Subject: Reception robot with a screen, 35,000 a year

Hello,

We fit out hotel lobbies, clinics and bank branches. We want a small reception service robot that greets visitors, shows a menu on a touch screen, leads people to a counter and gestures with two arms. It carries nothing. It must see and hear the visitor and be able to project a picture on a wall. We expect to sell 35,000 a year, and the factory cost should stay under 1,100 euros.

It works indoors on dry hard floors and short carpet, often behind a desk. With its arms down it may be at most 480 mm wide, 420 mm deep and 1.05 m tall. Two people lift it into a van, so 22 kg is the limit. It should reach 0.7 m/s and be able to step sideways without turning its screen away. Our sites have 1:12 ramps, which it must climb and stand still on, door strips up to 5 mm high, and stairs it must never drive off. An emergency stop must not tip it over.

The screen should measure at least 9 inches and face a standing adult about 0.7 m away. The face should follow a visitor 75 degrees to each side, and look up at eyes 1.6 m high from 2 m away. The arms should point forward and up.

Children will pull at it. A pull of 25 N at the tip of an arm or the edge of the head must make it give way undamaged, and moving joints must not pinch fingers.

It works for 4 hours on a charge and recharges itself within 10 hours. Our dock gives 19 V through two contacts, 48 mm apart and 118 mm above the floor, which meet the robot's back.

Regards,
Purchasing, visitor services

## Design

**What the lobby asks of the machine**

Nothing is carried, so the loads come from the robot's own 19 kg, the ramp and children's hands. On 1:12 the weight pulls back with 19 × 9.81 × sin 4.8° = 15.6 N. A hand can pull anywhere, so each arm and both head axes need a force limit that works without electronics. The hardest conflict is between a narrow body and a tall one that must not fall.

**Stepping sideways on three wheels**

Two driven wheels with castors are cheapest, but they cannot step sideways. Four omni wheels can, at the price of a fourth drive and a suspension to keep all four on the floor. Three omni wheels always touch, so I use three: two in front, one behind, with axles 120° apart. They stand as far out as the base pan allows.

The largest circle inside their triangle has a radius of 64 mm. I estimate the centre of mass at 334 mm up and 59 mm inside the nearest edge. A wheel then lifts at 9.81 × 59/334 = 1.7 m/s², so driving and braking thrust is held to 1.2 N per kg, slope included.

Each wheel is 100 mm across, with two staggered rows of four rubber rollers. Climbing forward takes 9 N at each front wheel, or 0.45 N m; the gearmotor is rated at 0.8 N m. Sideways, 0.7 m/s needs 134 rpm at the rear wheel, and the drive gives 155.

The gearmotor's own bearings should not carry the robot. The axle therefore runs in a 6802 and a 688 bearing, in an aluminium frame round the wheel. The frame is die-cast, and both seats and the motor pads are milled in one set-up so that they line up. A flat steel bracket takes only the motor's torque. Its screws pass wide holes and are tightened last.

**A steel frame inside a plastic skin**

Load-bearing shells would save sheet metal, but the robot would come apart whenever it was opened. I put the loads in steel instead: a 5 mm base plate, two 2 mm channel uprights, two shelves and a neck plate. At 35,000 a year these are stamped, and the 2 mm sheets get their threads in drawn collars instead of loose nuts.

The torso's shells can then be 3 mm ABS, injection moulded with draft. Ribs reach past their seams and hold the next panel in line. Windows that pass infrared are dark polycarbonate.

**A screen that looks up**

An adult's eyes at 1.6 m, seen from a screen centre 0.65 m high and 0.7 m away, lie 54° above level. The screen therefore slopes 36° from horizontal. It is a 10.1 inch touch display lying in the shoulder deck. Two steel stays behind it take the push of a finger, so its tape only seals.

**Arms that let go**

A motor in line with the shoulder would be simplest, but it blocks the way for the arm's wires. The motor therefore sits below and drives a hollow 12 mm shaft through an 18:60 gear pair. That gives 0.45 × 60/18 = 1.5 N m, about 1.3 after losses. An arm of about 0.6 kg, with its centre within 80 mm of the pivot, needs under 0.5 N m.

The gear is not fixed to the shaft. Two friction linings grip it under a 147 N spring and slip at 2 × 0.4 × 147 N × 16 mm = 1.9 N m. At the arm's tip, 223 mm out, that is 8.5 N. The clutch nut runs home on a shoulder, so the spring alone sets the force. Each arm swings from 90° back to straight up.

**A head on a ball**

The head pans on a hollow sleeve in two 6805 bearings, and its cables pass down the middle. The same motor as in the shoulders could give 0.45 × 72/18 = 1.8 N m, and I rate the axis at 1 N m; the clutch slips at 2 N m.

A steel yoke on the sleeve carries the tilt axis. There I use a worm gearmotor, because it holds the nod without power. It is rated at 1.2 N m on the axis, where a 1.5 kg head with its centre 80 mm off would take 1.18; both are guesses, to be worked out. Its clutch slips at 1.8 N m. The neck cover ends in a ball about the tilt axis, so the gap to the head stays under 3 mm at every angle.

**One part, many places**

The cost aim decides much of the rest:
- Three joints share one brushed gearmotor, and all four gear pairs share one sintered pinion.
- The large gears are moulded acetal, quiet and ready from the mould.
- One motor board design serves the wheels and, a second time, the shoulders and pan.
- Nylon bearing housings are moulded, and only their seats and the shoulders' spigots are milled.
- Axles, shafts and the tilt bearings' seats are turned. Rollers are cured on brass bushes.
- The wheels have no brakes yet. Relays short the motors instead.

Motors, bearings, battery, screen, computer, cameras, projector, speakers and sensor modules are bought.

**Power and wiring**

The battery holds 14.8 V × 20 Ah = 296 Wh and stands low on the base plate. At 60 W that lasts 4.9 hours. Motors have a switched supply of their own, which the power button opens without software. The looms climb the uprights in wire saddles. Indoor, dry use lets me keep to shielded bearings without further seals.

**Putting it together and opening it again**

Wheel drives are built on the bench and screwed under the base plate. Uprights follow with their shoulders already tested, then shelves, neck drive, front shell and deck. Head and neck drop in as one unit, held by one locknut reached from behind. The battery slides in from the rear.

Twelve screws release the rear shell and open the boards and battery. Each arm comes off with one set screw.

**Check against the brief**

- Width: met, 456 mm; the arms swing without widening it.
- Depth: met, 356 mm looking level and about 377 mm looking up.
- Height: met, about 925 mm with the head raised.
- Mass: met, 19 kg as drawn; the changes below have 3 kg left.
- Speed: the drives reach 0.7 m/s, but only on floor the depth camera has seen. Elsewhere the limit is 0.4 m/s, and 0.3 m/s backward and on slopes, so the target is missed there. The front cliff sensors must see 0.27 m ahead: 0.20 m to stop, 0.07 m to react. From under 40 mm up they then meet the floor at about 10°, which is to be tested on polished stone. Will the buyer accept the 0.3 m/s?
- Sidestep: met, at up to 0.2 m/s.
- Ramp: climbing is met. Standing still is missed: with shorted motors it creeps at about 0.1 m/s, an estimate to be tested. Spring-applied wheel brakes must hold the 15.6 N, and close only once the robot stands, even when power fails, or they could throw it over. The motors' ends nearly meet in the middle, so the wider base that the head's pull asks for must make room.
- Short carpet: not shown. On a ramp the thrust cap leaves 7 N for the pile's drag, which is to be measured.
- Door strips: missed from rest. A 22 mm roller meeting a square 5 mm strip sideways needs 1.5 times its wheel's load, about 95 N, and thrust is capped at 23 N. Crossing at speed is to be tested. Even a plain 100 mm wheel needs 30 N, so may the buyer's strips get 1:12 edges, 60 mm deep?
- Stairs: to be tested all round, with skew edges too. From 0.4 m/s it takes 0.07 m to stop and 0.04 m to react, and the front sensors see 0.14 m ahead of the wheels. Front and rear sensors alone would miss an edge beside the robot, so one more looks out of each side of the pan, 0.11 m beyond the front wheel. A skew edge can slip between its view and the front sensor's until it is 56 mm from the wheel, or 0.13 m measured straight ahead. The sidestep, like any slanting drive, is therefore held to 0.2 m/s, which takes 17 mm to stop and 20 mm to react. Down a 1:12 ramp only 1.2 − 0.82 = 0.38 m/s² is left for braking: 0.3 m/s then takes 0.12 m to stop and 0.03 m to react, more than is seen. Speeds down ramps must be cut, in each direction; how far is to be worked out.
- Emergency stop: to be tested; 1.2 against 1.7 m/s². A sill that stops the base dead can still throw it over. Skids at the pan's rim, between the wheels and behind the rear one, must catch it; their reach and height are to be worked out.
- Screen: met, 10.1 inches, square to the stated eye.
- Face: met, 90° to each side, and 27° up where 22° is needed.
- Arms: met, 90° to point forward and 180° to point up.
- Seeing, hearing and projecting: cameras, seven microphones and a projector facing backward are fitted; to be tested.
- Giving way: met at an arm's tip within its travel, where the clutch slips at 8.5 N. Missed at the head: its clutches slip at 12 to 19 N on the edge, but a steady pull of about 12 N there, in the worst direction, already lifts a wheel. That is the price of the narrow base. 25 N there needs support 59 × 25/12 = 123 mm from the centre of mass, even after it has leaned onto a skid. This pan is too small for that, so wheels, pan and skids must spread toward the size limits; how far is to be worked out. Against an end stop, or with an arm pulled straight out from the body, no clutch helps, so hub and stops must yield on springs; to be tested. Pulled straight sideways, where the edge lies up to 82 mm from the centre of mass, a raised arm also lifts a wheel, at no more than 186 × 82/811 = 19 N; the wider base must cover that too.
- Fingers: met at the neck. At the shoulder the arm clears the body by 25 mm at the closest, exactly ISO 13854's least gap for a finger, so tolerances and play must be worked out and the arms moved out to suit. A round hub on the arm's shell bridges that gap. With the arms 19 mm further in, under 7 mm would be left, and only the clutch would limit the force on a finger caught there.
- Running time: met with a new pack, 4.9 hours. Worn to 80% it lasts 3.9, so it must be larger or be replaced sooner.
- Recharging: 20 Ah at 2.7 A takes 7.4 hours plus the final taper; to be tested.
- Dock: met, contacts at the given places. Finding it alone relies on an infrared beacon: does the buyer's dock send one?
- Cost: not costed; parts and tools must be priced against the 1,100 euros before release. The shared motors, pinion and boards and the stamped frame serve it; the changes above add to it.

**It can still creep and topple**

The wheel brakes, the skids, the wider base, the springs at hub and stops, the arms' wider gap, the lower ramp speeds and the front cliff sensors' longer view aren't in the model that follows. All of them, and the buyer's answers on speed, door strips and beacon, hold up its release.

design.py (build123d, millimetres) builds the pieces and their assembly, and ends with product, the parts list, where each made piece names the folder of its shop programs. Part 1 of 4:

FILE: design.py
"""It faces -y; its left is +x."""
import math
from bisect import bisect
from functools import cache

from build123d import *


# ---- Skin -------------------------------------------------------------------------------------
WALL, DECK_WALL, FLIPPER_WALL = 3, 2.8, 2.8
STEP = 1.5  # depth of the recess that a window or panel lies in
BOND = 0.1  # bond line under it
SEAM = 0.3  # gap between neighbouring panels
DECK_GAP = 0.7  # under the deck, whose height the frame sets
DRAFT = 1.5
FLOOR_GAP, HEM_Z = 22, 69
# Torso: z, half width, front, back, fullness (2 is an ellipse). The shells part at y = 0.
TORSO = [(60, 186, 194, 134, 2.25), (90, 188, 195, 136, 2.25), (130, 181, 181, 135, 2.35), (190, 163, 154, 128, 2.5), (250, 140, 131, 116, 2.6),
         (310, 121, 121, 102, 2.7), (370, 119, 127, 92, 2.85), (430, 126, 138, 89, 3), (490, 139, 155, 93, 3.2), (550, 154, 175, 103, 3.7),
         (610, 162, 196, 116, 4.3), (670, 162, 210, 131, 4.3), (740, 156, 216, 148, 3.9)]
PAN = [(FLOOR_GAP, 34), (25, 25), (30, 17), (37, 11), (46, 6), (57, 3), (HEM_Z, 1)]  # z, how far inside the hem
DECK_SEAM = [(-215, 512), (-176, 553), (-140, 586), (-70, 641), (-10, 673), (60, 700), (150, 720)]  # y, z
SCREEN_Y, SCREEN_Z, SCREEN_SLOPE = -71.5, 652.5, 36
SCREEN_W, SCREEN_H, SCREEN_T, SCREEN_BEVEL = 218, 136, 5, 2
SCREEN = Plane((0, SCREEN_Y, SCREEN_Z)).rotated((SCREEN_SLOPE, 0, 0))
# Deck, spoke by spoke from the front: bearing, edge of the screen's field (across, up the slope), height of the rim, depth of the hollow, share of hollow.
DECK = [(0, 0, -106, 19, 0, 0), (15, 45, -105, 19, 0, 0), (27, 84, -103, 18, 0, 0), (33, 104, -101, 18, 0, 0), (36.5, 114, -97, 17, 0, 0), (38.5, 119, -90, 5, 4, 0.6), (40.5, 120, -82, 16, 5, 0.85),
        (44, 120, -72, 24, 5, 1), (50, 120, -52, 27, 6, 1), (59, 120, -22, 27, 7, 1), (72, 120, 18, 24, 7, 1), (88, 120, 50, 22, 7, 1), (102, 120, 67, 21, 7, 1),
        (116, 118.5, 75, 20, 7, 1), (128, 112, 78.5, 19, 7, 1), (140, 96, 79, 18, 7, 1), (158, 52, 79, 17, 7, 1), (180, 0, 79, 17, 7, 1)]
# Head: the corners (y, z) of its side view on the centre plane, and at the cheeks.
HEAD_MID = [(163, 879), (156, 896), (110, 904), (50, 909), (-10, 905), (-52, 897), (-76, 886), (-83, 850), (-84, 805), (-78, 765), (-70, 737), (-52, 734), (15, 741), (85, 764), (134, 802), (155, 848)]
HEAD_SIDE = [(145, 869), (140, 884), (100, 873), (50, 864), (5, 855), (-22, 847), (-39, 836), (-50, 818), (-53, 792), (-51, 768), (-49, 744), (-30, 743), (18, 752), (80, 775), (120, 808), (136, 848)]
HEAD_BLEND = [(0, 0), (35, 0.07), (65, 0.26), (84, 0.55), (96, 0.92), (106, 1.2)]  # x, share of the way from the one to the other
HEAD_HALF = 104
CHEEK_Y, CHEEK_Z, CHEEK_R_UP, CHEEK_R_ALONG = 24, 828, 230, 900
# Flipper: the corners (y, z) of its outline about the shoulder axis.
FLIPPER = [(46, 90), (18, 92), (-24, 72), (-64, 52), (-73, 24), (-64, -40), (-48, -115), (-32, -178), (-16, -218), (22, -228), (54, -208), (72, -146), (80, -70), (76, 8), (62, 62)]
FLIPPER_X, FLIPPER_IN, FLIPPER_OUT = 208, 18, 20  # parting plane, which leaves fingers 25 beside the torso; depth of the inner half and of the cover
FLIPPER_TAPER = 1 / 700  # it thins toward the tip
SHOULDER_Z = 588
NECK_Y, TILT_Z = 36, 800

# ---- Openings in the skin ---------------------------------------------------------------------
BAND_Z, BAND_H, BAND_END, BAND_TAPER = 89.5, 15, -14, -130
BELLY_Z, BELLY_W, BELLY_H = 226, 114, 20
RANGE_Z, RANGE_D, PRESENCE_Z, PRESENCE_D = 417, 19, 480, 17
DISH_W, DISH_DEEP = 2.5, 1  # the rim round each of the two
WOOFER_Z, TWEETER_X, TWEETER_Z = 320, 97, 163
GRILLE_HOLE, EAR_HOLE, GRILLE_DRAFT = 2.5, 2, 1  # the holes are drawn without their pins' draft
LENS_UP, LENS_D = -96, 9  # in the screen's plane
LENS_CARD, LENS_DEEP = (16, 12), 3.4  # the camera's card and the depth of its seat
NOTCH_X, NOTCH_W, NOTCH_Z = 101, 20, 46
HUB_D = 46
COLLAR_D, COLLAR_Z, COLLAR_H = 94, 704, 10
NECK_D, NECK_Z, NECK_H = 77, 686, 108
BALL_R, BALL_OPENING, BALL_SLOPE = 74, (61.5, 65.5), 21  # the neck ends in a ball about the tilt axis; half axes and slope of the head's opening round it
VISOR = [(79, 750, 22), (91, 806, 150), (85, 856, 0), (85, 940, 0)]  # x, z, corner radius of the opening in the head's frame
HEAD_OPENING = [(-120, 740), (-48, 740), (-36, 790), (100, 850), (190, 892), (190, 950), (-120, 950)]  # its side view
VISOR_SIDE = [(-130, 730), (-15, 730), (-15, 820), (-52, 860), (-52, 960), (-130, 960)]
HEAD_TOP = [(46, -26, 40), (48, 98, 14), (110, 58, 0), (110, 200, 0)]  # x, y, corner radius
EAR_LIGHT = [(-36, 757, 7), (-43, 808, 45), (-18, 835, 30), (126, 871, 4), (109, 815, 60), (50, 772, 120)]  # y, z, corner radius
EAR_GRILLE = [(-70, 740, 0), (-70, 850, 0), (40, 841, 36), (64, 798, 36), (32, 740, 0)]
EAR_Y, EAR_Z = 10, 802
SENSOR_Z, SENSOR_W, SENSOR_H = 866, 122, 20
LAMP_X, LAMP_Z, LAMP_D = 61, 846, 13
PROJECTOR_Z, BUTTON_Z, FACE_Z, BEACON_Z, BEACON_LENS = 864, 834, 803, 150, (24, 10)
TIP_LINE = [(-90, -158, 0), (6, -164, 80), (110, -104, 0), (110, -260, 0), (-90, -260, 0)]
FLIPPER_WINDOWS = [30, -162]  # z from the shoulder axis

# ---- What ties the skins together ----------------------------------------------------
SEAM_SPOTS, SEAM_BOSS_L, SEAM_WELL_D = [(130, 13), (340, 13), (516, 16)], 46, 9  # a screw's height, and how far it lies inside the skin
INSERT_D, INSERT_L = 5, 6
FINGER_T, FINGER_W, FINGER_L, FINGER_PLAY = 1.3, 5, 7, 0.25  # a rib that reaches past a seam, behind the next skin
SEAM_FINGER_Z = (185, 240, 290, 395, 455, 555, 640)
DECK_FINGERS, PAN_FINGERS = ([b * s for b in bearings for s in (1, -1)] for bearings in ((10, 28, 48, 76, 104, 132, 164), (8, 24, 44, 80, 100, 124, 160)))
CLIP_T, CLIP_CATCH, CLIP_NOSE, LIP_T = 1.9, 0.7, 3.5, 1.6  # the head's panels clip onto lips of its frames
PANEL_CLIP_W, EAR_CLIP_W, EAR_CLIP_L, EAR_SOCKET_D = 10, 6, 14, 9
VISOR_LIPS, CROWN_LIPS, TOP_LIPS = [(77.5, -50, 776), (82, -50, 818)], [(79, -12, 863), (79, 58, 871)], [(79, 96, 873), (79, 126, 873)]
TOP_RESTS = [*((x, HEAD_TOP[0][1], 180, 6) for x in (-14, 0, 14)), *((s * 47, 35, -s * 90, 2.5) for s in (1, -1))]  # x, y, bearing and reach of the crown's ribs under the edge of the top
REST_L, REST_H = 20, 5
GRILLE_LIPS, LIGHT_LIPS = [(-27.5, 802), (42.8, 802)], [(74, 804), (110, 852)]  # y, z: the front one, the rear one

# ---- Base --------------------------------------------------------------------------
BASE_Y, WHEEL_D = -30, 100
WHEEL_SPOTS = {"left": (125, -82, 60), "right": (-125, -82, -60), "rear": (0, 91, 180)}  # x, y, bearing of the axle: as far out as the pan lets them
ROLLERS, ROLLER_D, ROLLER_L, ROLLER_PIN, ROLLER_PIN_L = 4, 22, 39, 3, 48
BUSH_D, BUSH_WALL, BUSH_L = 5, 0.9, 40
ROW = 9  # each row of rollers from the wheel's middle
ROLLER_RING = (WHEEL_D - ROLLER_D) / 2
WHEEL_BOLT_R, WHEEL_BOLT_TURN, WHEEL_BOLT_SEAT = 17, 67.5, 7
AXLE_D, AXLE_COLLAR_D, JOURNAL_FIT = 12, 17.5, 0.005  # k5
MOTOR_FACE, AXLE_START, OUTER_BEARING = -41, -34.5, 22  # outward from the wheel's middle
SET_SCREW_AT, DRIVE_PIN_AT = -24, 2 * ROW - ROLLER_PIN / 2
WAVE_FITTED = 1.2  # a wave washer, free 2.2, takes up the four plates' scatter of 0.4 each way
SPOKE_R, SPOKE_T, SPOKE_BEVEL = WHEEL_D / 2 - 2, 4, (2.2, 3)
BRACKET_T, BRACKET_HOLES = 2.5, [(-22, 20.5), (22, 20.5)]
BLOCK, BLOCK_WINDOW = (120, AXLE_START, 29), (98, -27.5, OUTER_BEARING)  # length, inner and outer face of the frame round a wheel, and of its opening
BLOCK_H, BLOCK_HOLE_X, BLOCK_HOLE_Z, BLOCK_BORES, BLOCK_LEAD = 6, 54.5, -3, (21, 13), 1
BASE_Z, BASE_T = 78, 5
HANG = BASE_Z - WHEEL_D / 2
PAN_POSTS = [(x * s, y) for x, y in ((38, -150), (138, -8), (92, 62)) for s in (1, -1)]
BASE_SENSORS = [b * s for b in (8, 24, 49, 66, 79) for s in (1, -1)]
EYE_D, EYE_PITCH, EYE_AT, HOOD_L, HOOD_SLOPE = 4.6, 6, (12, 3, 6), 7.8, 6  # an obstacle sensor's two lenses, and the hood of 25 Shore A that the band squeezes by 0.2
CLIFF_SPOTS = [(s * x, y, s * b) for x, y, b in ((NOTCH_X, -148, 18), (76, 96, 162), (160, 14, 90)) for s in (1, -1)]  # x, y, bearing
CLIFF_DIP, CLIFF_SCREW, CLIFF_SOCKET, CLIFF_HOLE, NOTCH_Y, NOTCH_SIDE = 25, (0, 4.2), (0, -3.5), 8, (-135, 84), 147
RING_R, RING_LEDGE = (64, 82), 2.4
PEG_D, PEG_HOLE, SENSOR_PEG, FLIPPER_PEG, OPTIC_PEG = 2.4, 2.5, (16, 0), (-9, 0), (0, 20)  # a peg beside its screw aims each sensor, camera and lamp
BATTERY, BATTERY_Y = (76, 150, 70), -82
PAD_T, PAD_FITTED = 3, 2  # foam is squeezed by a third
STRAP_T, STRAP_W, STRAP_HOLE, STRAP_Y = 1.5, 24, 51, 52  # screws and straps from the battery's middle
CONTACT_X, CONTACT_Z = 24, 118

# ---- Frame -------------------------------------------------------------------------
SHEET = 2
UPRIGHT_X, UPRIGHT_W, NECK_PLATE_Z = 72, 76, 660
FOOT_HOLES, TOP_HOLES = ([(UPRIGHT_X + out, y) for y in (-18, 18)] for out in (32, 16))
SHELF_Z, SHELF_Y = (196, 500), (-128, 72)  # top face; outer faces of the tabs
TAB_X, TAB_DROP, SHELF_SCREW_Y = (36, 52), 20, 22  # front and rear; the battery comes out between the rear tabs
TOP_TAB_X, TOP_TAB_Y = 64, 102
BOARD, BOARD_HOLES, BOARD_Y, BOARD_T, BOARD_LIFT = (110, 76), (100, 66), (-76, 16), 1.6, 8
LOOM_HOLE, CLIP_Z = (54, -82, 22), (300, 420)
DECK_POSTS = [(x * s, y) for x, y in ((112, 30), (90, 58)) for s in (1, -1)]
STAY_X, STAY_Y, STAY_Z, STAY_HOLES, STAY_WEB = 86, -143, 578, (615, 625, 635, 645), 11
RAIL_UP, RAIL_L = -22, 92  # middle and length of the stays' rails, up the screen's slope
DRAWN = {3: 1.3, 4: 1.7}  # height of the collar that is drawn round a thread in sheet

# ---- Drives ------------------------------------------------------------------------
MOTOR_D, MOTOR_OFFSET, MOTOR_PCD, MOTOR_SHAFT, MOTOR_FLAT = 37, 7, 31, 6, 2.5  # the standard 37 mm gearmotor face
MOTOR_HOLES = [(MOTOR_OFFSET + MOTOR_PCD / 2 * math.cos(a), MOTOR_PCD / 2 * math.sin(a)) for a in (0, 2 * math.pi / 3, -2 * math.pi / 3)]
WORM_HOLES = [(x, y) for x in (-9, 9) for y in (9, -24)]  # the standard 46 x 32 worm gearmotor face, 18 x 33
MODULE, PINION_TEETH, SHOULDER_TEETH, PAN_TEETH, TILT_TEETH = 1, 18, 60, 72, 45
GEAR_W, WEB = 8, 3
PINION_L, PINION_HUB_D, PINION_SCREW_AT, PINION_GAP = 14, 12.5, GEAR_W + 2.4, 6.5  # the gap is to its motor's face
SHOULDER_MESH, PAN_MESH, TILT_MESH = (MODULE * (PINION_TEETH + n) / 2 for n in (SHOULDER_TEETH, PAN_TEETH, TILT_TEETH))
BEARINGS = {"688": (8, 16, 5), "6901": (12, 24, 6), "6805": (25, 37, 7), "625": (5, 16, 5), "6802": (15, 24, 5)}
SEATS = {name: (d - (0.08 if name in ("6901", "6805") else 0.01), wide) for name, (_, d, wide) in BEARINGS.items()}  # press fits: bored in nylon, or in aluminium
SHAFT_D, SHAFT_BORE, SHAFT_FLATS = 12, 6, 10
STUB_D, STUB_FLATS, STUB_THREAD = 10, 8.5, 9  # the shaft's inner end
SHAFT_START, CLUTCH_X, HOUSING_END, COLLAR_X, HUB_X, SHAFT_END = 36, 70.5, 148, 151, 153, 171  # from the centre plane
PAN_RANGE, TILT_RANGE, SHOULDER_RANGE, OVERRUN = (-90, 90), (-3, 27), (-90, 180), 3  # each meets a stop so far past its range
STOP_R, STOP_RIB, STOP_LUG = 22, 4, 17
BARREL_D, BARREL_L, FLANGE_D, FLANGE_T, FLANGE_SCREW_R = 20, 18, 38, 3, 14.5  # a flipper's steel hub
HUB_RIB, HUB_RIB_TURNS, HUB_SCREW_X, HUB_ACCESS_D = 2.3, (90, 180, 270), 165.5, 5  # its set screw lies in the gap between torso and flipper
HOUSING_HOLES = [(x, y) for x in (-22, 22) for y in (-14, 14)]
SPIGOT_HOLE, SPIGOT = 30, (29.95, 1.8)  # it centres the housing in the upright
CLUTCH_D, CLUTCH_T, LINING_T = 40, 1.5, 1
SPRING_D, SPRING_WIRE, SPRING_COILS, SPRING_FITTED, SPRING_FREE = 18, 2.3, 2.5, 16, 21  # 147 N at a friction of 0.4: the clutch slips at 1.9 N m
GEAR_X = CLUTCH_X - CLUTCH_T - LINING_T
SPRING_X = GEAR_X - WEB - LINING_T - CLUTCH_T - SPRING_FITTED  # the shoulder that the nut is run home on
FLAG_R, FLAG_T = 42, 2.5
COVER_SCREWS = [(-38, 22), (38, 30), (10, -48)]
SLEEVE_D, SLEEVE_BORE, SLEEVE_FLATS, SLEEVE_THREAD = 25, 16, 22, 10.5
GEAR_SEAT_D, GEAR_SEAT_FLATS = 28.6, 25.4
SLEEVE_Z = (623, 632, 665, 669.5, 701)  # lower end, lower bearing, shoulder, clutch, upper end
PAN_DOG, PAN_DOG_R = 13, 39  # half the angle of the dog under the gear, and its reach
PAN_GEAR_Z = SLEEVE_Z[3] + SHEET + LINING_T
PAN_SPRING_Z = (PAN_GEAR_Z + WEB + LINING_T + SHEET, NECK_Z - SHEET)  # 5.5 of a free 9.1, so 144 N at a friction of 0.4: the clutch slips at 2 N m
PAN_MOTOR_BEARING, NECK_BOLT_R = 145, 27
YOKE_T, YOKE_X, YOKE_W = 3, 22, 44
NECK_FLOOR = 2.5
YOKE_Z = NECK_Z + NECK_FLOOR
CHASSIS_T, CHASSIS_Z, CHEEK_X, CHASSIS_X, CHASSIS_Y = 1.5, 854, 38, 80, (-58, 128)
CHEEK_W, TONGUE_R, TONGUE_W = 52, 36, 9
SEAT_D, SEAT_HOLE, TILT_GEAR_W, TILT_GAP = 30, 11.5, 6, 0.5  # the hub stands the gap off the cheek, so that the lining can wear
PIVOT_X = CHEEK_X - TILT_GAP
TILT_SPRING_D, TILT_SPRING_WIRE, TILT_SPRING_COILS, TILT_SPRING_FITTED, TILT_SPRING_FREE = 8, 1.3, 4, 11, 14.5  # 85 N each, friction 0.4 and 0.2: the clutch slips at 1.8 N m
FRAME_SCREWS = [(-10, 824), (90, 836)]  # y, z
HEAD_BOARD, HEAD_BOARD_HOLES, HEAD_BOARD_Y = (96, 76), (56, 66), 20

# ---- Sockets on the boards: x, y, turn ---------------------------------------------
MOTOR_SOCKETS = {"supply": (48, 10, 90), "link": (50, -4, 90), "line 1": (50, -18, 90), "line 2": (-50, -18, 90), **{f"bus {k}": (55 - 22 * k, -32, 0) for k in (1, 2, 3, 4)},
                 **{f"{name} {k}": (x - 30 * k, 31, 0) for name, x in (("motor", 52), ("encoder", 64)) for k in (1, 2, 3)}}
POWER_SOCKETS = {"battery": (0, 31, 0), "thermistor": (-13, 32, 0), "rear": (-23, 32, 0), "dock": (-36, 31, 0), "lower": (49, -20, 90), "link": (38, -32, 0), "upper": (49, -2, 90), "head": (49, 19, 90),
                 "computer": (-49, -18, 90), "audio": (-49, -2, 90)}
AUDIO_SOCKETS = {"supply": (-49, 16, 90), "line": (-49, -2, 90), "left": (30, -31, 0), "woofer": (0, -31, 0), "right": (-30, -31, 0)}
HEAD_SOCKETS = {"supply": (-42, 22, 90), "motor": (42, 22, 90), "left ear": (43, 3, 90), "right ear": (-43, 3, 90), "lamp": (43, -12, 90), "display": (-43, -12, 90),
                "touch": (43, -26, 90), "tilt angle": (-43, -26, 90), "projector": (14, 32, 0), "button": (2, 32, 0), "hub": (-12, 32, 0)}


def curve(rows):
    """A natural cubic spline through rows (t, value, value, ...), as a function of t."""
    ts, n = [r[0] for r in rows], len(rows)
    h = [b - a for a, b in zip(ts, ts[1:])]

    def bends(v):
        up, m = [0] * n, [0] * n
        for i in range(1, n - 1):
            pivot = 2 * (h[i - 1] + h[i]) - h[i - 1] * up[i - 1]
            up[i], m[i] = h[i] / pivot, (6 * ((v[i + 1] - v[i]) / h[i] - (v[i] - v[i - 1]) / h[i - 1]) - h[i - 1] * m[i - 1]) / pivot
        for i in range(n - 2, 0, -1):
            m[i] -= up[i] * m[i + 1]
        return m

    columns = [(v, bends(v)) for v in list(zip(*rows))[1:]]

    def at(t):
        i = min(max(bisect(ts, t) - 1, 0), n - 2)
        b = (t - ts[i]) / h[i]
        a = 1 - b
        return [a * v[i] + b * v[i + 1] + ((a**3 - a) * m[i] + (b**3 - b) * m[i + 1]) * h[i] ** 2 / 6 for v, m in columns]

    return at


def faired(corners, each, closed=True):
    """Points on the fair curve that the corners pull on, so many to each corner."""
    c = [Vector(p) for p in corners]
    c = [c[-1], *c, *c[:2]] if closed else [c[0] * 2 - c[1], *c, c[-1] * 2 - c[-2]]
    spots = [(i, k / each) for i in range(len(c) - 3) for k in range(each)] + ([] if closed else [(len(c) - 4, 1)])
    blend = lambda v, t: v[0] * (1 - t) ** 3 + v[1] * (3 * t**3 - 6 * t * t + 4) + v[2] * (-3 * t**3 + 3 * t * t + 3 * t + 1) + v[3] * t**3
    columns = list(zip(*c))
    return [Vector(*(blend(v[i:i + 4], t) * (1 / 6) for v in columns)) for i, t in spots]


def loop(points):
    return Wire([Edge.make_spline(points, periodic=True, parameters=list(range(len(points) + 1)))])


def halved_loop(points):
    """A loop in two arcs, which meet without a kink."""
    at = lambda k: points[k % len(points)]
    way = lambda k: ((at(k + 1) - at(k - 1)) * 8 - at(k + 2) + at(k - 2)) / 12
    spans = [range(len(points) // 2 + 1), range(len(points) // 2, len(points) + 1)]
    return Wire([Edge.make_spline([at(k) for k in span], tangents=[way(span[0]), way(span[-1])], parameters=list(span), scale=False) for span in spans])


def sunk(point, along, across, depth, axis):
    """A point of a section, moved within the section until it lies depth under the surface."""
    normal = along.cross(across).normalized()
    flat = normal - axis * normal.dot(axis)
    return point - flat * (depth / flat.dot(flat))


def sunk_ring(ring, ahead, depth, axis):
    return [sunk(p, ring[(k + 1) % len(ring)] - ring[k - 1], ahead[k] - p, depth, axis) for k, p in enumerate(ring)]


X, Y, Z = Vector(1, 0, 0), Vector(0, 1, 0), Vector(0, 0, 1)
torso_row, deck_seam = curve(TORSO), curve(DECK_SEAM)


def torso_point(bearing, z, depth=0):
    """The torso's skin at a height and a bearing (0 ahead, 90 left), or depth under it."""
    if depth:
        p, turn = torso_point(bearing, z), 0.0001
        return sunk(p, (torso_point(bearing + turn, z) - p) / turn, torso_point(bearing, z + 0.1) - p, depth, Z)
    half, front, back, full = torso_row(z)
    sx, sy = math.sin(math.radians(bearing)), -math.cos(math.radians(bearing))
    deep, full = (front, full) if sy < 0 else (back, 2 + (full - 2) * 0.6)
    r = ((abs(sx) / half) ** full + (abs(sy) / deep) ** full) ** (-1 / full)
    return Vector(r * sx * (1 - math.tan(math.radians(DRAFT)) * abs(r * sy) / half), r * sy, z)


def torso_y(x, z, side, depth=0):
    """Where the front (side -1) or the back (side 1) lies at x, z."""
    low, high = 0, 90
    for _ in range(24):
        bearing = (low + high) / 2
        p = torso_point(bearing if side < 0 else 180 - bearing, z, depth)
        low, high = (bearing, high) if p.X < abs(x) else (low, bearing)
    return p.Y


def half_ring(z, side, depth=0):
    bearings = [89.999 * k / 14 for k in range(-14, 15)]
    points = [torso_point(b if side < 0 else 180 - b, z, depth) for b in bearings]
    return [Vector(p.X, 0 if k in (0, 28) else p.Y, z) for k, p in enumerate(points)]


@cache
def torso(side, depth=0):
    """The front (side -1) or rear half of the torso as a solid; with depth, what lies that far inside it."""
    sections, low, high = [], TORSO[0][0] - depth, TORSO[-1][0] + depth
    for k in range(24):
        ring = half_ring(low + (high - low) * k / 23, side, depth)
        past = [p - Y * side * depth for p in (ring[-1], ring[0])] if depth else []
        sections.append(Wire([Edge.make_spline(ring, parameters=list(range(len(ring)))), *Wire.make_polygon([ring[-1], *past, ring[0]], close=False).edges()]))
    return Solid.make_loft(sections)


def hem_ring(inset, z):
    ring = [torso_point(b + 5, HEM_Z) for b in range(-180, 180, 10)]
    return [Vector(p.X, p.Y, z) for p in sunk_ring(ring, [p + Z for p in ring], inset, Z)]


@cache
def pan_body(depth=0):
    profile = faired([(inset, z) for z, inset in PAN], 4, closed=False)
    rings = []
    for k, p in enumerate(profile):
        way = (profile[min(k + 1, len(profile) - 1)] - profile[max(k - 1, 0)]).normalized()
        rings.append(loop(hem_ring(p.X + depth * way.Y, p.Y + depth * (1 if k == 0 else -way.X))))
    return Solid.make_loft(rings)


def seam_point(bearing):
    """Where the deck meets the torso."""
    z = SCREEN_Z
    for _ in range(20):
        z = deck_seam(torso_point(bearing, z).Y)[0]
    return torso_point(bearing, z)


def deck_spoke(bearing, across, up, rim, hollow, share):
    """The deck's section from the seam over the rim, through the hollow and up to the screen."""
    foot, edge = seam_point(bearing), SCREEN.from_local_coords((across, up, 0))
    inner = SCREEN.from_local_coords((across * 0.85, up * (0.76 if up > 0 else 0.62), 0))
    span = Vector(edge.X - foot.X, edge.Y - foot.Y, 0)
    way, on, room = span.normalized(), (inner - edge).normalized(), min(span.length / 40, 1)
    crest, floor = foot + Z * rim, edge - on * 6 * room - Z * hollow
    bank = crest + (way + Z * way.Y * (deck_seam(foot.Y + 1)[0] - foot.Z)) * 16 * room
    valley = bank + (floor - bank) * 0.42
    valley -= Z * max(bank.Z - floor.Z, 0) * 0.42
    tray = [foot, foot + Z * rim * 0.5 + way * 1.3, crest + way * 3.6, bank, valley, floor + (valley - floor) * 0.45, floor, edge]
    lip = faired([foot, crest + way * 0.8, edge], 7, closed=False)[::2]
    return faired([a + (b - a) * share for a, b in zip(lip, tray)] + [edge + (inner - edge) * 0.45, inner], 4, closed=False)


@cache
def deck_rings(depth=0):
    rows = [(-b, -x, *rest) for b, x, *rest in DECK[:0:-1]] + DECK
    rows = [(rows[-2][0] - 360, *rows[-2][1:]), *rows, (rows[1][0] + 360, *rows[1][1:])]
    fine = zip(faired([r[:3] for r in rows], 2, closed=False), faired([r[3:] for r in rows], 2, closed=False))
    net = [deck_spoke(*a, *b) for a, b in list(fine)[2:-3]]
    last = len(net[0]) - 1
    rings = [[s[j] - (net[(i + 1) % len(net)][j] - net[i - 1][j]).cross(s[min(j + 1, last)] - s[max(j - 1, 0)]).normalized() * depth for i, s in enumerate(net)] for j in range(last + 1)]
    lifts = [deck_seam(p.Y)[0] - p.Z for p in rings[0]]
    return [[p + Z * lift * max(1 - j / 7, 0) ** 2 for p, lift in zip(ring, lifts)] for j, ring in enumerate(rings)]


def sewn(*parts):
    return Solid(Shell([f for part in parts for f in part.faces()])).fix()


@cache
def under_deck(depth):
    """All that lies more than depth under the deck's top face."""
    rings = deck_rings(depth)
    wires, sole = [loop(r) for r in rings], loop([Vector(p.X, p.Y, DECK_SEAM[0][1]) for p in rings[0]])
    return sewn(Shell.make_loft(wires), Shell.make_loft([sole, wires[0]], ruled=True), Face(sole), Face(wires[-1]))


def deck_skin():
    outer, inner = ([loop(r) for r in deck_rings(depth)] for depth in (0, DECK_WALL))
    return sewn(Shell.make_loft(outer), Shell.make_loft(inner), Shell.make_loft([outer[0], inner[0]], ruled=True), Face(outer[-1]), Face(inner[-1]))


@cache
def under_seam(lift=0):
    """All that lies under the seam between torso and deck."""
    first, last = DECK_SEAM[0][0], DECK_SEAM[-1][0]
    line = [Vector(-260, y, deck_seam(y)[0] + lift) for y in range(first - 40, last + 60, 15)]
    rim = Wire([Edge.make_spline(line), *Wire.make_polygon([line[-1], (-260, line[-1].Y, 0), (-260, line[0].Y, 0), line[0]], close=False).edges()])
    return Solid.extrude(Face(rim), X * 520)


def head_ring(x):
    share = curve([(-a, b) for a, b in HEAD_BLEND[:0:-1]] + HEAD_BLEND)(x)[0]
    return faired([(x, a[0] + (b[0] - a[0]) * share, a[1] + (b[1] - a[1]) * share) for a, b in zip(HEAD_MID, HEAD_SIDE)], 4)


def cheek_point(along, up, depth=0):
    return Vector(HEAD_HALF - up**2 / (2 * CHEEK_R_UP) - along**2 / (2 * CHEEK_R_ALONG) - depth * math.hypot(1, up / CHEEK_R_UP), CHEEK_Y + along, CHEEK_Z + up)


@cache
def beyond_cheek(depth=0):
    """All that lies outside the left cheek, or outside a face depth under it."""
    sections = []
    for along in range(-120, 161, 56):
        line = [cheek_point(along, up, depth) for up in range(-110, 91, 40)]
        sections.append(Wire([Edge.make_spline(line, parameters=list(range(len(line)))), *Wire.make_polygon([line[-1], line[-1] + X * 70, line[0] + X * 70, line[0]], close=False).edges()]))
    return Solid.make_loft(sections)


@cache
def head_body(depth=0, half=False):
    """The head as a solid, or its left half, whose skin meets the centre plane with draft."""
    reach = HEAD_HALF + 2
    rings = []
    for k in range(-12, 13):
        x = reach * math.sin(math.radians(30 + 2.5 * k if half else 5 * k)) / math.sin(math.radians(60))
        ring, ahead, under = head_ring(x), head_ring(x + 0.01), depth - half * 0.13 * max(1 - x / 22, 0) ** 2
        points = [p - (ring[(i + 1) % len(ring)] - ring[i - 1]).cross(ahead[i] - p).normalized() * under for i, p in enumerate(ring)]
        rings.append(loop([Vector(x, p.Y, p.Z) for p in points] if abs(k) == 12 else points))
    return Solid.make_loft(rings).cut(beyond_cheek(depth), beyond_cheek(depth).mirror(Plane.YZ))


def flipper_ring(inset, x):
    ring = faired([(x, y, z) for y, z in FLIPPER], 3)
    return sunk_ring(ring, [p + X for p in ring], inset, X)


@cache
def flipper_body(side, depth=0, rebate=0):
    """The flat inner half (side -1) or the crowned cover (side 1) of the left flipper, from its parting plane or from the floor of a rebate."""
    high = FLIPPER_OUT if side > 0 else FLIPPER_IN
    # inset of the edge, share of the way to the middle, height
    corners = [(0, 0, 0), (0.4, 0, 6), (2, 2, 12), (5, 18, 16), (6, 50, 20), (6, 82, high)] if side > 0 else [(0, 0, 0), (0.3, 0, 6), (1, 0, 12), (4.5, 0, high - 1.4), (11, 0, high)]
    middle = Vector(0, 10, -30)
    rings = [[p + (middle + X * p.X - p) * (c.Y / 100) for p in flipper_ring(c.X, side * c.Z)] for c in faired(corners, 5 if side > 0 else 6, closed=False) if c.Z > rebate - 0.6]
    sections = []
    for k, ring in enumerate(rings):
        before, after = rings[max(k - 1, 0)], rings[min(k + 1, len(rings) - 1)]
        normals = [(ring[(i + 1) % len(ring)] - ring[i - 1]).cross(after[i] - before[i]).normalized() * side for i in range(len(ring))]
        level = {0: rebate or -side * depth / 3, len(rings) - 1: side * (high - depth)}.get(k)
        points = [p - n * depth for p, n in zip(ring, normals)]
        sections.append([Vector((p.X if level is None else level) * (1 + p.Z * FLIPPER_TAPER * (side < 0)), p.Y, p.Z) for p in points])
    return Solid.make_loft([halved_loop(s) if side > 0 else loop(s) for s in sections])


# ---- Features that many pieces share ----------------------------------------------------------
SUB = Mode.SUBTRACT


def plane(origin, normal, x=None):
    normal = Vector(normal)
    return Plane(origin, x or (Y if abs(normal.X) > 0.9 else X), normal)


def heading(bearing):
    return Vector(math.sin(math.radians(bearing)), -math.cos(math.radians(bearing)), 0)


def outline(corners, grow=0):
    """A face through corners (u, v) or (u, v, radius), grown all round."""
    with BuildSketch() as s:
        turn = sum(a[0] * b[1] - a[1] * b[0] for a, b in zip(corners, [*corners[1:], corners[0]]))
        Polygon(*[c[:2] for c in corners][::1 if turn > 0 else -1], align=None)
        for radius in dict.fromkeys(c[2] for c in corners if c[2:] and c[2]):
            vertices = s.vertices()
            fillet([min(vertices, key=lambda v: math.dist((v.X, v.Y), c[:2])) for c in corners if radius in c[2:]], radius)
        if grow:
            offset(amount=grow, kind=Kind.INTERSECTION)
    return s.face()


def both_sides(corners):
    return [*corners, *((-c[0], *c[1:]) for c in corners[::-1])]


def oblong(u, v, w, h, r=0):
    with BuildSketch() as s:
        with Locations((u, v)):
            if 2 * r == w == h:
                Circle(r)
            elif 2 * r == min(w, h):
                SlotOverall(max(w, h), min(w, h), rotation=90 * (h > w))
            elif r:
                RectangleRounded(w, h, r)
            else:
                Rectangle(w, h)
    return s.face()


def disc(u, v, d):
    return Face(Wire.make_circle(d / 2, Plane((u, v, 0))))


def prism(face, on, start, end):
    return Solid.extrude(on.offset(start) * face, on.z_dir * (end - start))


def block(x0, x1, y0, y1, z0, z1):
    return Solid.make_box(x1 - x0, y1 - y0, z1 - z0, Plane((x0, y0, z0)))


def cone(at, way, d, length, draft=0):
    """A round post or pin from a point, which widens by its draft."""
    if not draft:
        return Solid.make_cylinder(d / 2, length, plane(at, way))
    return Solid.make_cone(d / 2, d / 2 + length * math.tan(math.radians(draft)), length, plane(at, way))


def holes(spots, way, d, depth):
    """Holes that reach so deep to both sides of their points."""
    return [cone(Vector(p) - Vector(way) * depth, way, d, 2 * depth) for p in spots]


def common(a, b):
    return max(ShapeList(a.intersect(b)).solids(), key=lambda s: s.volume)


def reach_of(at, way, body):
    """How far a point inside a body lies from its skin."""
    return max((p - Vector(at)).dot(way) for p, _ in body.find_intersection_points(Axis(at, way)))


def bosses(tips, way, within, screw=2.9):
    """Screw bosses from their tips to the wall, and their pilot holes."""
    posts = [common(cone(p, way, 2.2 * screw, 70, 0.7), within) for p in tips]
    pilots = [cone(p, way, round(0.83 * screw, 1), min(reach_of(p, way, within) - 1.5, 8.5 * screw), -0.55) for p in tips]
    return posts, pilots


def wells(floors, way, within, d, hole):
    """Sunk screw seats from their floors out to the wall, and their bores."""
    tubes = [common(cone(p, way, d + 4, 140, 1), within) for p in floors]
    return tubes, [*(cone(Vector(p) + way * WALL, way, d, 140, 1) for p in floors), *(holes(floors, way, hole, WALL + 1) if hole else [])]


def rib(on, corners, thick):
    """A rib through corners (x, z) of a frame. It is so thick at its highest corner, and has draft from there down."""
    top = max(z for _, z in corners)
    a, b = ([on.from_local_coords((x, s * (thick / 2 + (top - z) * math.tan(math.radians(0.6))), z)) for x, z in corners] for s in (-1, 1))
    return sewn(*(Face(Wire.make_polygon(side)) for side in (a, b, *([a[k - 1], a[k], b[k], b[k - 1]] for k in range(len(a))))))


def finger(on, wall, root):
    """A rib whose tip passes a seam (z = 0; x points inward) and leads the next skin's wall, whose inside lies at x = wall, into line. root: its corners in its own wall."""
    near, deep = wall + FINGER_PLAY, root[0][1]
    return rib(on, [(near, root[-1][1]), (near + 0.1, 3), (near + 2, FINGER_L), (near + FINGER_W, FINGER_L), (near + FINGER_W + (FINGER_L - deep) / 60, deep), *root], FINGER_T)


def clip(on, width, within):
    """A springy tab that hangs from a wall along z. Its nose rides over a lip's edge at the origin, and the slope of its notch draws the panel home."""
    c, back, root = CLIP_CATCH, CLIP_CATCH - CLIP_T, 30
    notch = [(c + 0.06, -WALL - 1.2), (-0.1, -WALL - 0.4), (-0.1, -0.1), (c, c)]
    return common(rib(on, [(c + 0.35, -root), *notch, (c - 0.05, c + 0.5), (-0.3, CLIP_NOSE), (back, CLIP_NOSE), (back - 0.35, -root)], width), within)


def flange(corner, out, up, width, height, t, tip=4):
    """A square bend, inner radius t, and its leg. corner: the middle of the edge where the two outer faces would meet."""
    side = Plane(corner, out, Vector(out).cross(Vector(up)))
    with BuildPart() as p:
        with BuildSketch(side):
            with Locations((-2 * t, 2 * t)):
                Circle(2 * t)
                Circle(t, mode=SUB)
                Rectangle(2 * t, 2 * t, align=(Align.MIN, Align.MAX), mode=Mode.INTERSECT)
            with Locations((-t, 2 * t)):
                Rectangle(t, height - 2 * t, align=Align.MIN)
        extrude(amount=width / 2, both=True)
        fillet(p.edges().filter_by(Axis((0, 0, 0), out)).group_by(Axis((0, 0, 0), up))[-1], tip) if tip else None
    return p.part


def collars(spots, way, d, t):
    """Drawn collars that lengthen the threads of a sheet, from their points on its far face."""
    return [cone(p, way, d + t, DRAWN[d]) - cone(p, way, d, DRAWN[d]) for p in spots]


def sector(inner, outer, middle, half):
    with BuildSketch() as s:
        Circle(outer)
        Circle(inner, mode=SUB)
        add(outline([(0, 0), *(tuple(heading(90 + middle + k * half) * 2 * outer)[:2] for k in (-1, 1))]), mode=Mode.INTERSECT)
    return s.face()


def flatted(d, across):
    """A round with two flats."""
    with BuildSketch() as s:
        Circle(d / 2)
        Rectangle(across, 2 * d, mode=Mode.INTERSECT)
    return s.face()


def motor_flat(play=0):
    with BuildSketch() as s:
        Circle((MOTOR_SHAFT + play) / 2)
        with Locations((0, -MOTOR_FLAT - play / 2)):
            Rectangle(MOTOR_SHAFT, 2, align=(Align.CENTER, Align.MAX), mode=SUB)
    return s.face()


def gear(teeth, turn=0, backlash=0.12):
    """Involute teeth of 20 degrees, the first one at the angle turn."""
    pitch = MODULE * teeth / 2
    base, root, tip = pitch * math.cos(math.radians(20)), pitch - 1.25 * MODULE, pitch + MODULE
    roll = lambda r: math.sqrt(max(r * r / base**2 - 1, 0)) - math.acos(min(base / r, 1))
    half = lambda r: (math.pi * MODULE / 2 - backlash) / (2 * pitch) + roll(pitch) - roll(r)
    at = lambda r, a: Vector(r * math.cos(a), r * math.sin(a), 0)
    low, edges = max(base, root), []
    for k in range(teeth):
        a, step = math.radians(turn) + 2 * math.pi * k / teeth, 2 * math.pi / teeth
        for s in (-1, 1):
            edges.append(Edge.make_three_point_arc(*(at(r, a + s * half(r)) for r in (low, pitch, tip))))
            if low > root:
                edges.append(Edge.make_line(at(root, a + s * half(low)), at(low, a + s * half(low))))
        edges += [Edge.make_line(at(tip, a - half(tip)), at(tip, a + half(tip))), Edge.make_line(at(root, a + half(low)), at(root, a + step - half(low)))]
    face = Face(Wire(edges))
    return face if face.normal_at().Z > 0 else -face


def grille(x, z, columns, rows, across, up):
    return [(x + (i - (columns + j % 2 - 1) / 2) * across, z + (j - (rows - 1) / 2) * up) for j in range(rows) for i in range(columns + j % 2)]


def foil(face, on, body):
    """A self-adhesive foil that follows the inside of a wall, and the plug on it."""
    skin = max(common(prism(face, on, 0, 60), body).faces().filter_by(GeomType.BSPLINE), key=lambda f: f.area)
    with BuildPart() as p:
        add(Solid.extrude(Pos(on.z_dir * -BOND) * skin, on.z_dir * -0.3))
        add(Solid.extrude(Pos(on.z_dir * -2 * BOND) * ShapeList(skin.intersect(prism(oblong(0, 0, 8, 6), on, 0, 60))).faces()[0], on.z_dir * -4))
    return p.part


def mirrored(piece):
    with BuildPart() as p:
        add(piece)
        mirror(about=Plane.YZ, mode=Mode.REPLACE)
    return p.part


# ---- Torso ------------------------------------------------------------------------------------
def behind_skin(z, side, room):
    """The seat of a sensor or speaker inside the front (side -1) or the back; its z points inward."""
    return plane((0, round(torso_y(0, z, side)) - side * room, z), Y * -side)


FRONT_TABS = [Vector(s * TAB_X[0], SHELF_Y[0], z - TAB_DROP) for z in SHELF_Z for s in (1, -1)]
REAR_TABS = [Vector(s * x, y, z - TAB_DROP) for x, y, z in (*((TAB_X[1], SHELF_Y[1], z) for z in SHELF_Z), (TOP_TAB_X, TOP_TAB_Y, NECK_PLATE_Z + SHEET)) for s in (1, -1)]
SEAM_SCREWS = [Vector(s * x, round(torso_y(x, z, -1, WALL)) + SEAM_BOSS_L, z) for z, inset in SEAM_SPOTS for x in [round(torso_row(z)[0]) - inset] for s in (1, -1)]
PRESENCE_SEATS = [behind_skin(PRESENCE_Z, -1, 14), behind_skin(PRESENCE_Z - 30, 1, 14)]
RANGE_SEAT, RECEIVER_SEAT, WOOFER_SEAT = behind_skin(RANGE_Z, -1, 14), behind_skin(BELLY_Z, -1, 22), behind_skin(WOOFER_Z, -1, 20)
TWEETER_SEATS = [plane((s * TWEETER_X, -121, TWEETER_Z), Y, (4, 0, -3 * s)) for s in (1, -1)]
TOUCH_X, TOUCH_Z, ELECTRODE_AT, ELECTRODE_D, ELECTRODE_L = 105, 530, 15, 12, 19  # a sprung electrode reaches from each card to the wall
TOUCH_Y = {side: round(min(abs(torso_y(TOUCH_X - ELECTRODE_AT + v.X, TOUCH_Z + v.Y, side, WALL)) for v in (heading(15 * k) * ELECTRODE_D / 2 for k in range(24))) - ELECTRODE_L - BOND, 1) for side in (-1, 1)}
TOUCH_SEATS = [plane((s * TOUCH_X, side * y, TOUCH_Z), Y * -side, (-s, 0, 0)) for side, y in TOUCH_Y.items() for s in (1, -1)]
COMPASS_SEAT, BEACON_SEAT = behind_skin(360, 1, 14), behind_skin(BEACON_Z, 1, 14)
SENSOR_EARS, RECEIVER_EARS, WOOFER_EARS, TWEETER_EARS = 17, 64, 54, 42  # screws from the middle
CONTACT_Y = round(torso_y(CONTACT_X, CONTACT_Z, 1)) - 3
CONTACT_SEATS = [plane((s * CONTACT_X, CONTACT_Y, CONTACT_Z), Y, -X) for s in (1, -1)]


def ears(seats, span):
    return [s.from_local_coords((x, 0, 0)) for s in seats for x in (-span, span)]


def seam_strips(shallow, deep, y0, y1):
    """The tongue, or its rebate, along both side seams."""
    heights = range(HEM_Z - 6, 700, 15)
    edge = lambda depth: [Vector(torso_point(89.999, z, depth).X, y0, z) for z in heights]
    a, b = edge(shallow), edge(deep)
    strip = Solid.extrude(Face(Wire([Edge.make_spline(a), Edge.make_line(a[-1], b[-1]), Edge.make_spline(b), Edge.make_line(a[0], b[0])])), Y * (y1 - y0))
    return [strip, strip.mirror(Plane.YZ)]


def seam_fingers(within):
    """With the rebate they make a groove, which holds the rear shell's edge both ways"""
    fingers = []
    for z in SEAM_FINGER_Z:
        inside = min(torso_point(89.999, z + s * FINGER_T / 2, WALL).X for s in (1, -1))
        whole = finger(plane((inside, 0, z), Y, -X), 0, [(-4, -110), (-4, -5)])
        fingers.append(whole - (block(inside - 20, inside + 20, -120, -4, z - 5, z + 5) - within))
    return [*fingers, *(f.mirror(Plane.YZ) for f in fingers)]


def torso_trim():
    """What is cut off both shells: under the hem, over the seam and round the flippers' hubs."""
    return [block(-250, 250, -250, 250, 0, HEM_Z), block(-250, 250, -240, 190, 400, 800) - under_seam(-DECK_GAP), cone((-200, 0, SHOULDER_Z), X, HUB_D + 3, 400)]


def band_room(grow):
    side = [(-220, BAND_H / 2), (BAND_TAPER, BAND_H / 2), (BAND_END, BAND_H / 2 - 1.2)]  # draft toward its ends
    return prism(outline([(y, BAND_Z + s * h) for s in (1, -1) for y, h in side[::s]], grow), Plane.YZ, -200, 200)


def belly_room(grow):
    return prism(oblong(0, BELLY_Z, BELLY_W + 2 * grow, BELLY_H + 2 * grow, BELLY_H / 2 + grow), Plane.XZ, 100, 160)


def range_room(grow):
    return cone((0, -110, RANGE_Z), -Y, RANGE_D + 2 * grow, 50)


def dish(z, d):
    """The sunk rim of a round opening in the chest."""
    spot = torso_point(0, z)
    out = X.cross(torso_point(0, z + 1) - torso_point(0, z - 1)).normalized()
    return Solid.make_cone(d / 2 - DISH_W * 0.3, d / 2 + 2 * DISH_W, 2.3 * DISH_DEEP, plane(spot - out * 1.3 * DISH_DEEP, out))


def speaker_mouths():
    spots = [*grille(0, WOOFER_Z, 12, 9, 6.8, 6.6), *(p for s in (1, -1) for p in grille(s * TWEETER_X, TWEETER_Z, 10, 7, 5.4, 6.4))]
    return [Vector(x, torso_y(x, z, -1), z) for x, z in spots]


def make_front_shell(pierced=True):
    within = torso(-1, STEP)
    small = [*ears([PRESENCE_SEATS[0], RANGE_SEAT], SENSOR_EARS), *ears([RECEIVER_SEAT], RECEIVER_EARS), *ears([WOOFER_SEAT], WOOFER_EARS), *ears(TWEETER_SEATS, TWEETER_EARS), *(s.origin for s in TOUCH_SEATS[:2])]
    posts, pilots = (a + b for a, b in zip(bosses(FRONT_TABS, -Y, within, 3.5), bosses(small, -Y, within)))
    with BuildPart() as p:
        add(torso(-1))
        add(torso(-1, WALL), mode=SUB)
        add(seam_strips(STEP, WALL + 1, -3.5, 1), mode=SUB)
        add(seam_fingers(within))
        add(torso_trim(), mode=SUB)
        add([room(SEAM / 2) - within for room in (band_room, belly_room, range_room)], mode=SUB)
        add([belly_room(-3), range_room(-3), cone((0, -120, PRESENCE_Z), -Y, PRESENCE_D, 60)], mode=SUB)
        eyes = [sorted(torso_point(b + turn, BAND_Z, 2).X for turn in (-2.5, 2.5)) for b in BASE_SENSORS]
        add([dish(PRESENCE_Z, PRESENCE_D), dish(RANGE_Z, RANGE_D), *(block(x0 - 1, x1 + 1, -220, BAND_END - 6, BAND_Z - 5, BAND_Z + 4) for x0, x1 in eyes)], mode=SUB)
        add([*posts, *(common(cone(v, -Y, 2 * INSERT_D, 90, 0.6), within) for v in SEAM_SCREWS)])
        add([*pilots, *(common(cone(v, -Y, INSERT_D + 0.04, 90, -0.55), torso(-1, WALL + 0.3)) for v in SEAM_SCREWS)], mode=SUB)
        if pierced:
            add(holes(speaker_mouths(), -Y, GRILLE_HOLE, 2 * WALL), mode=SUB)
    return p.part


def contact_pad(seat, grow, start, end):
    """The flat seat of a charging contact, with draft."""
    return Solid.make_loft([(seat.offset(z) * oblong(0, 0, 17 + 2 * grow + z / 12, 37 + 2 * grow + z / 12, 2 + grow)).outer_wire() for z in (start, end)], ruled=True)


def beacon_lens(grow, length):
    w, h = (size + 2 * grow for size in BEACON_LENS)
    return prism(oblong(0, 0, w, h, h / 2), BEACON_SEAT, -length, 0)

def make_rear_shell():
    within = torso(1, STEP)
    past_seam = within + block(-200, 200, -100, 0, HEM_Z, SHOULDER_Z)  # the seam's wells stand on the front shell's bosses
    tubes, bores = (a + b for a, b in zip(wells(REAR_TABS, Y, within, 10, 4.5), wells(SEAM_SCREWS, Y, past_seam, SEAM_WELL_D, 4.5)))
    posts, pilots = bosses([*ears([PRESENCE_SEATS[1], COMPASS_SEAT, BEACON_SEAT], SENSOR_EARS), *(s.origin for s in TOUCH_SEATS[2:])], Y, within)
    with BuildPart() as p:
        add(torso(1))
        add(torso(1, WALL), mode=SUB)
        add(seam_strips(STEP + 0.25, WALL - 0.15, -2.4, 1))
        add(torso_trim(), mode=SUB)
        add([*tubes, *posts, *(common(contact_pad(s, 2.5, -2.5, 10), within) for s in CONTACT_SEATS)])
        add([cone(s.from_local_coords((0, 12, -10)), Y, 6.4, 8, 0.7) for s in CONTACT_SEATS])
        add([*bores, *pilots, cone(PRESENCE_SEATS[1].origin, Y, PRESENCE_D, 30), beacon_lens(SEAM, 30)], mode=SUB)
        for s in CONTACT_SEATS:
            add([contact_pad(s, 0, 0, 10), cone(s.from_local_coords((0, 12, -11)), Y, 2.2, 12, 0.6), prism(oblong(0, -17, 8, 2.4), s, -4, 1)], mode=SUB)
        add([prism(oblong(0, z + 7 * k, 60, 3, 1.5), Plane.XZ, -150, -80) for z in (236, 560) for k in range(5)], mode=SUB)  # vents
    return p.part


def window(room):
    with BuildPart() as p:
        add(common(torso(-1), room))
        add(torso(-1, STEP - BOND), mode=SUB)
    return p.part


def make_skirt_band():
    return window(band_room(0))


HOOD_FACE = Plane((0, 0, HOOD_L)).rotated((HOOD_SLOPE, 0, 0))


def make_sensor_hood():
    """It seals an obstacle sensor's emitter and receiver to the band, each in a tunnel of its own"""
    with BuildPart() as p:
        extrude(oblong(0, 0, EYE_PITCH + 8, 8, 4), HOOD_L + 1, taper=2)
        add([cone((s * EYE_PITCH / 2, 0, 0), Z, EYE_D - 0.15, HOOD_L + 1, 1) for s in (1, -1)], mode=SUB)
        split(bisect_by=HOOD_FACE, keep=Keep.BOTTOM)
    return p.part


def make_belly_window():
    return window(belly_room(0))


def make_chest_window():
    return window(range_room(0))


# ---- Pan --------------------------------------------------------------------------------------
AXLES = [Plane((x, y, WHEEL_D / 2), Z.cross(heading(b)), heading(b)) for x, y, b in WHEEL_SPOTS.values()]  # z outward, y up
PAN_FLOORS = [Vector(x, y, BASE_Z) for x, y in PAN_POSTS]


def wheel_opening(axle, length, high):
    return prism(oblong(0, 0, length, 2 * ROW + ROLLER_D + 3, 14), Plane(axle.origin - Z * WHEEL_D / 2, axle.x_dir, Z), 0, high)


def pan_notches(grow=0):
    """The cliff sensors look through them: two ahead, two behind and one to each side."""
    spans = [(-200, NOTCH_Y[0] + grow) if y < 0 else (NOTCH_Y[1] - grow, 200) for _, y, _ in CLIFF_SPOTS[:4]]
    sides = [block(*sorted((s * (NOTCH_SIDE - grow), s * 220)), y - NOTCH_W / 2 - grow, y + NOTCH_W / 2 + grow, 0, NOTCH_Z + grow) for s, (_, y, _) in zip((1, -1), CLIFF_SPOTS[4:])]
    return [*sides, *(block(x - NOTCH_W / 2 - grow, x + NOTCH_W / 2 + grow, *span, 0, NOTCH_Z + grow) for (x, _, _), span in zip(CLIFF_SPOTS, spans))]


def across_skin(bearing, z, up):
    """A frame on the torso's skin whose x points level and inward."""
    spot = torso_point(bearing, z)
    return Plane(spot, torso_point(bearing, z, 1) - spot, up)


def make_base_pan():
    depth = BASE_Z - FLOOR_GAP
    with BuildPart() as p:
        add(pan_body())
        add(pan_body(WALL), mode=SUB)
        add(block(-250, 250, -250, 250, HEM_Z - SEAM, BASE_Z), mode=SUB)
        add([cone(f, -Z, 14, depth - 1, 1) for f in PAN_FLOORS])
        add([*(cone(f - Z * WALL, -Z, 10, depth, 1) for f in PAN_FLOORS), *holes(PAN_FLOORS, Z, 4.5, 4)], mode=SUB)
        add([wheel_opening(a, 98, HEM_Z) for a in AXLES], mode=SUB)
        add(pan_notches(), mode=SUB)
        add([finger(across_skin(b, HEM_Z, Z), WALL, [(inset + 2, min(z - HEM_Z, -1)) for z, inset in PAN[-3:]]) for b in PAN_FINGERS])
        with BuildSketch(Plane((0, BASE_Y, FLOOR_GAP - 1))):  # the light ring shines on the floor through these
            for k in range(6):
                SlotArc(Edge.make_circle(sum(RING_R) / 2, start_angle=60 * k + 7, end_angle=60 * k + 53), 6)
        extrude(amount=WALL + 2, mode=SUB)
    return p.part


def make_light_ring():
    """A channel: the lamp lies on its ledges, and its walls keep the motors off it."""
    half = (RING_R[1] - RING_R[0]) / 2
    side = [(half, 0), (half - 0.2, 4.4), (half - 1.5, 4.4), (half - 1.6, RING_LEDGE), (half - 3, RING_LEDGE), (half - 3.1, STEP)]
    return turned([(sum(RING_R) / 2 + r, z) for r, z in both_sides(side)])


# ---- Deck and neck ----------------------------------------------------------------------------
DECK_TIPS = [*(Vector(x, y, NECK_PLATE_Z + SHEET) for x, y in DECK_POSTS), *(Vector(s * STAY_X, STAY_Y, STAY_Z) for s in (1, -1))]
SCREEN_BACK = SCREEN.offset(-DECK_WALL - BOND - SCREEN_T)
LENS_SEAT = plane(SCREEN.from_local_coords((0, LENS_UP, -LENS_DEEP)), SCREEN.z_dir)


def deck_finger(bearing):
    """It stands behind the upper edge of a torso shell"""
    z = seam_point(bearing).Z
    on = across_skin(bearing, z, -Z)
    wall = max((torso_point(bearing, z - down, WALL) - on.origin).dot(on.x_dir) for down in (0, 3))
    return common(finger(on, wall, [(0, -40), (0, -WALL)]), under_deck(STEP))


def make_shoulder_deck(pierced=True):
    posts, pilots = bosses(DECK_TIPS, Z, under_deck(STEP), 4.2)
    with BuildPart() as p:
        add(deck_skin())
        screen = Solid.extrude(Pos(0, 0, -8) * (SCREEN * oblong(0, 0, SCREEN_W, SCREEN_H, 7)), Z * 12)
        add([screen, cone((0, NECK_Y + 5, NECK_PLATE_Z), Z, NECK_D + 13, 60)], mode=SUB)
        add(Solid.make_loft([(SCREEN.offset(z) * oblong(0, 0, SCREEN_W + 2 * r, SCREEN_H + 2 * r, 7 + r)).outer_wire() for z, r in ((-1, -1), (1, 2 * SCREEN_BEVEL + 1))], ruled=True), mode=SUB)
        seat = Solid.extrude(LENS_SEAT.offset(-1.6) * oblong(0, 0, LENS_CARD[0] + 3.4, LENS_CARD[1]), Z * 4)  # its two ribs keep the camera from turning
        add([*posts, *map(deck_finger, DECK_FINGERS), seat - prism(oblong(0, 0, LENS_CARD[0] + 2 * BOND, 30), LENS_SEAT, -4, 0)])
        add(pilots, mode=SUB)
        if pierced:
            add(holes([LENS_SEAT.origin], SCREEN.z_dir, LENS_D, 5), mode=SUB)
    return p.part


def neck_radius(z):
    return NECK_D / 2 + (z - NECK_Z) * math.tan(math.radians(0.8))


def make_neck_cover():
    """Its ball fills the head's opening at every tilt: the gap stays under 3 mm, and takes no finger."""
    low, high = neck_radius(NECK_Z), neck_radius(NECK_Z + NECK_H)
    with BuildPart() as p:
        with BuildSketch(Plane.XZ):
            for t, corner, mode in ((0, 3, Mode.ADD), (NECK_FLOOR, 1, SUB)):
                add([outline([(0, t), (low - t, t, corner), (high - t, NECK_H), (0, NECK_H)]), disc(0, TILT_Z - NECK_Z, 2 * (BALL_R - t))], mode=mode)
            Rectangle(BALL_R, NECK_H, align=Align.MIN, mode=Mode.INTERSECT)
        revolve()
        extrude(flatted(GEAR_SEAT_D + 0.3, GEAR_SEAT_FLATS + 0.3), NECK_FLOOR, mode=SUB)
    return p.part


def make_neck_collar():
    low, high, r = neck_radius(COLLAR_Z) + BOND, neck_radius(COLLAR_Z + COLLAR_H) + BOND, COLLAR_D / 2
    with BuildPart() as p:
        with BuildSketch(Plane.XZ):
            add(outline([(low, 0), (low + 1.8, 0), (low + 2.2, COLLAR_H - 2), (r - 4.2, COLLAR_H - 2), (r - 2, 0), (r, 0), (r - 2.5, COLLAR_H, 1.5), (high, COLLAR_H)]))
        revolve()
    return p.part


# ---- Head -------------------------------------------------------------------------------------
FRAME_FLOORS = [Vector(CHASSIS_X, y, z) for y, z in FRAME_SCREWS]
MIC_SEAT, MIC_EARS, MIC_R, MIC_H = plane((0, 50, 890), -Z), 33, 24, 10
MICS = [heading(60 * k) * MIC_R * (k < 6) for k in range(7)]


def side_lips(spots, way, sides=(1, -1)):
    """The frames of the clips of a panel that goes on along way."""
    return [Plane((s * x, y, z), X * s, way) for s in sides for x, y, z in spots]


def ear_lips(spots):
    return [Plane((round(cheek_point(y - CHEEK_Y, z - CHEEK_Z).X) - EAR_CLIP_L, y, z), Y * s, -X) for s, (y, z) in zip((-1, 1), spots)]


def panel_clips(spots, way):
    return [clip(on, PANEL_CLIP_W, head_body(WALL - 0.7)) for on in side_lips(spots, way)]


def ear_clips(spots):
    return [clip(on, EAR_CLIP_W, head_body(STEP / 2)) for on in ear_lips(spots)]


EAR_SOCKETS = [*ear_lips(GRILLE_LIPS), *ear_lips(LIGHT_LIPS)]


@cache
def head_opening(grow):
    """The opening between the two frames that visor, crown and top close."""
    return common(prism(outline(both_sides(VISOR), grow), Plane.XZ, -220, 140), prism(outline(HEAD_OPENING, grow), Plane.YZ, -120, 120))


def ear_room(grow):
    return prism(outline(EAR_LIGHT, grow), Plane.YZ, CHASSIS_X + 5, 120)


def visor_room(grow):
    return prism(outline(VISOR_SIDE, grow), Plane.YZ, -130, 130)


def top_room(grow):
    return prism(outline(both_sides(HEAD_TOP), grow), Plane.XY, 700, 970)


def sensor_room(grow):
    return prism(oblong(0, SENSOR_Z, SENSOR_W + 2 * grow, SENSOR_H + 2 * grow, SENSOR_H / 2 + grow), Plane.XZ, 54, 100)


def head_ports(grow=0):
    """The opening round the neck's ball, and the holes for projector and power button"""
    rim = Face(Wire([Edge.make_ellipse(*(r + grow for r in BALL_OPENING))]))
    slot = prism(rim, Plane((0, NECK_Y, TILT_Z)).rotated((BALL_SLOPE, 0, 0)), -70, -20)
    return [slot, *(cone((0, 130, z), Y, d + 2 * grow, 40) for z, d in ((PROJECTOR_Z, 15), (BUTTON_Z, 13)))]


@cache
def head_cap():
    """Visor, crown and top as one: the full wall, thinned at the rim where it lies on the frames' ledge."""
    ledge = head_body(STEP - BOND) - head_opening(-4 - SEAM)
    return common(head_body() - head_body(WALL), head_opening(-SEAM)) - ledge
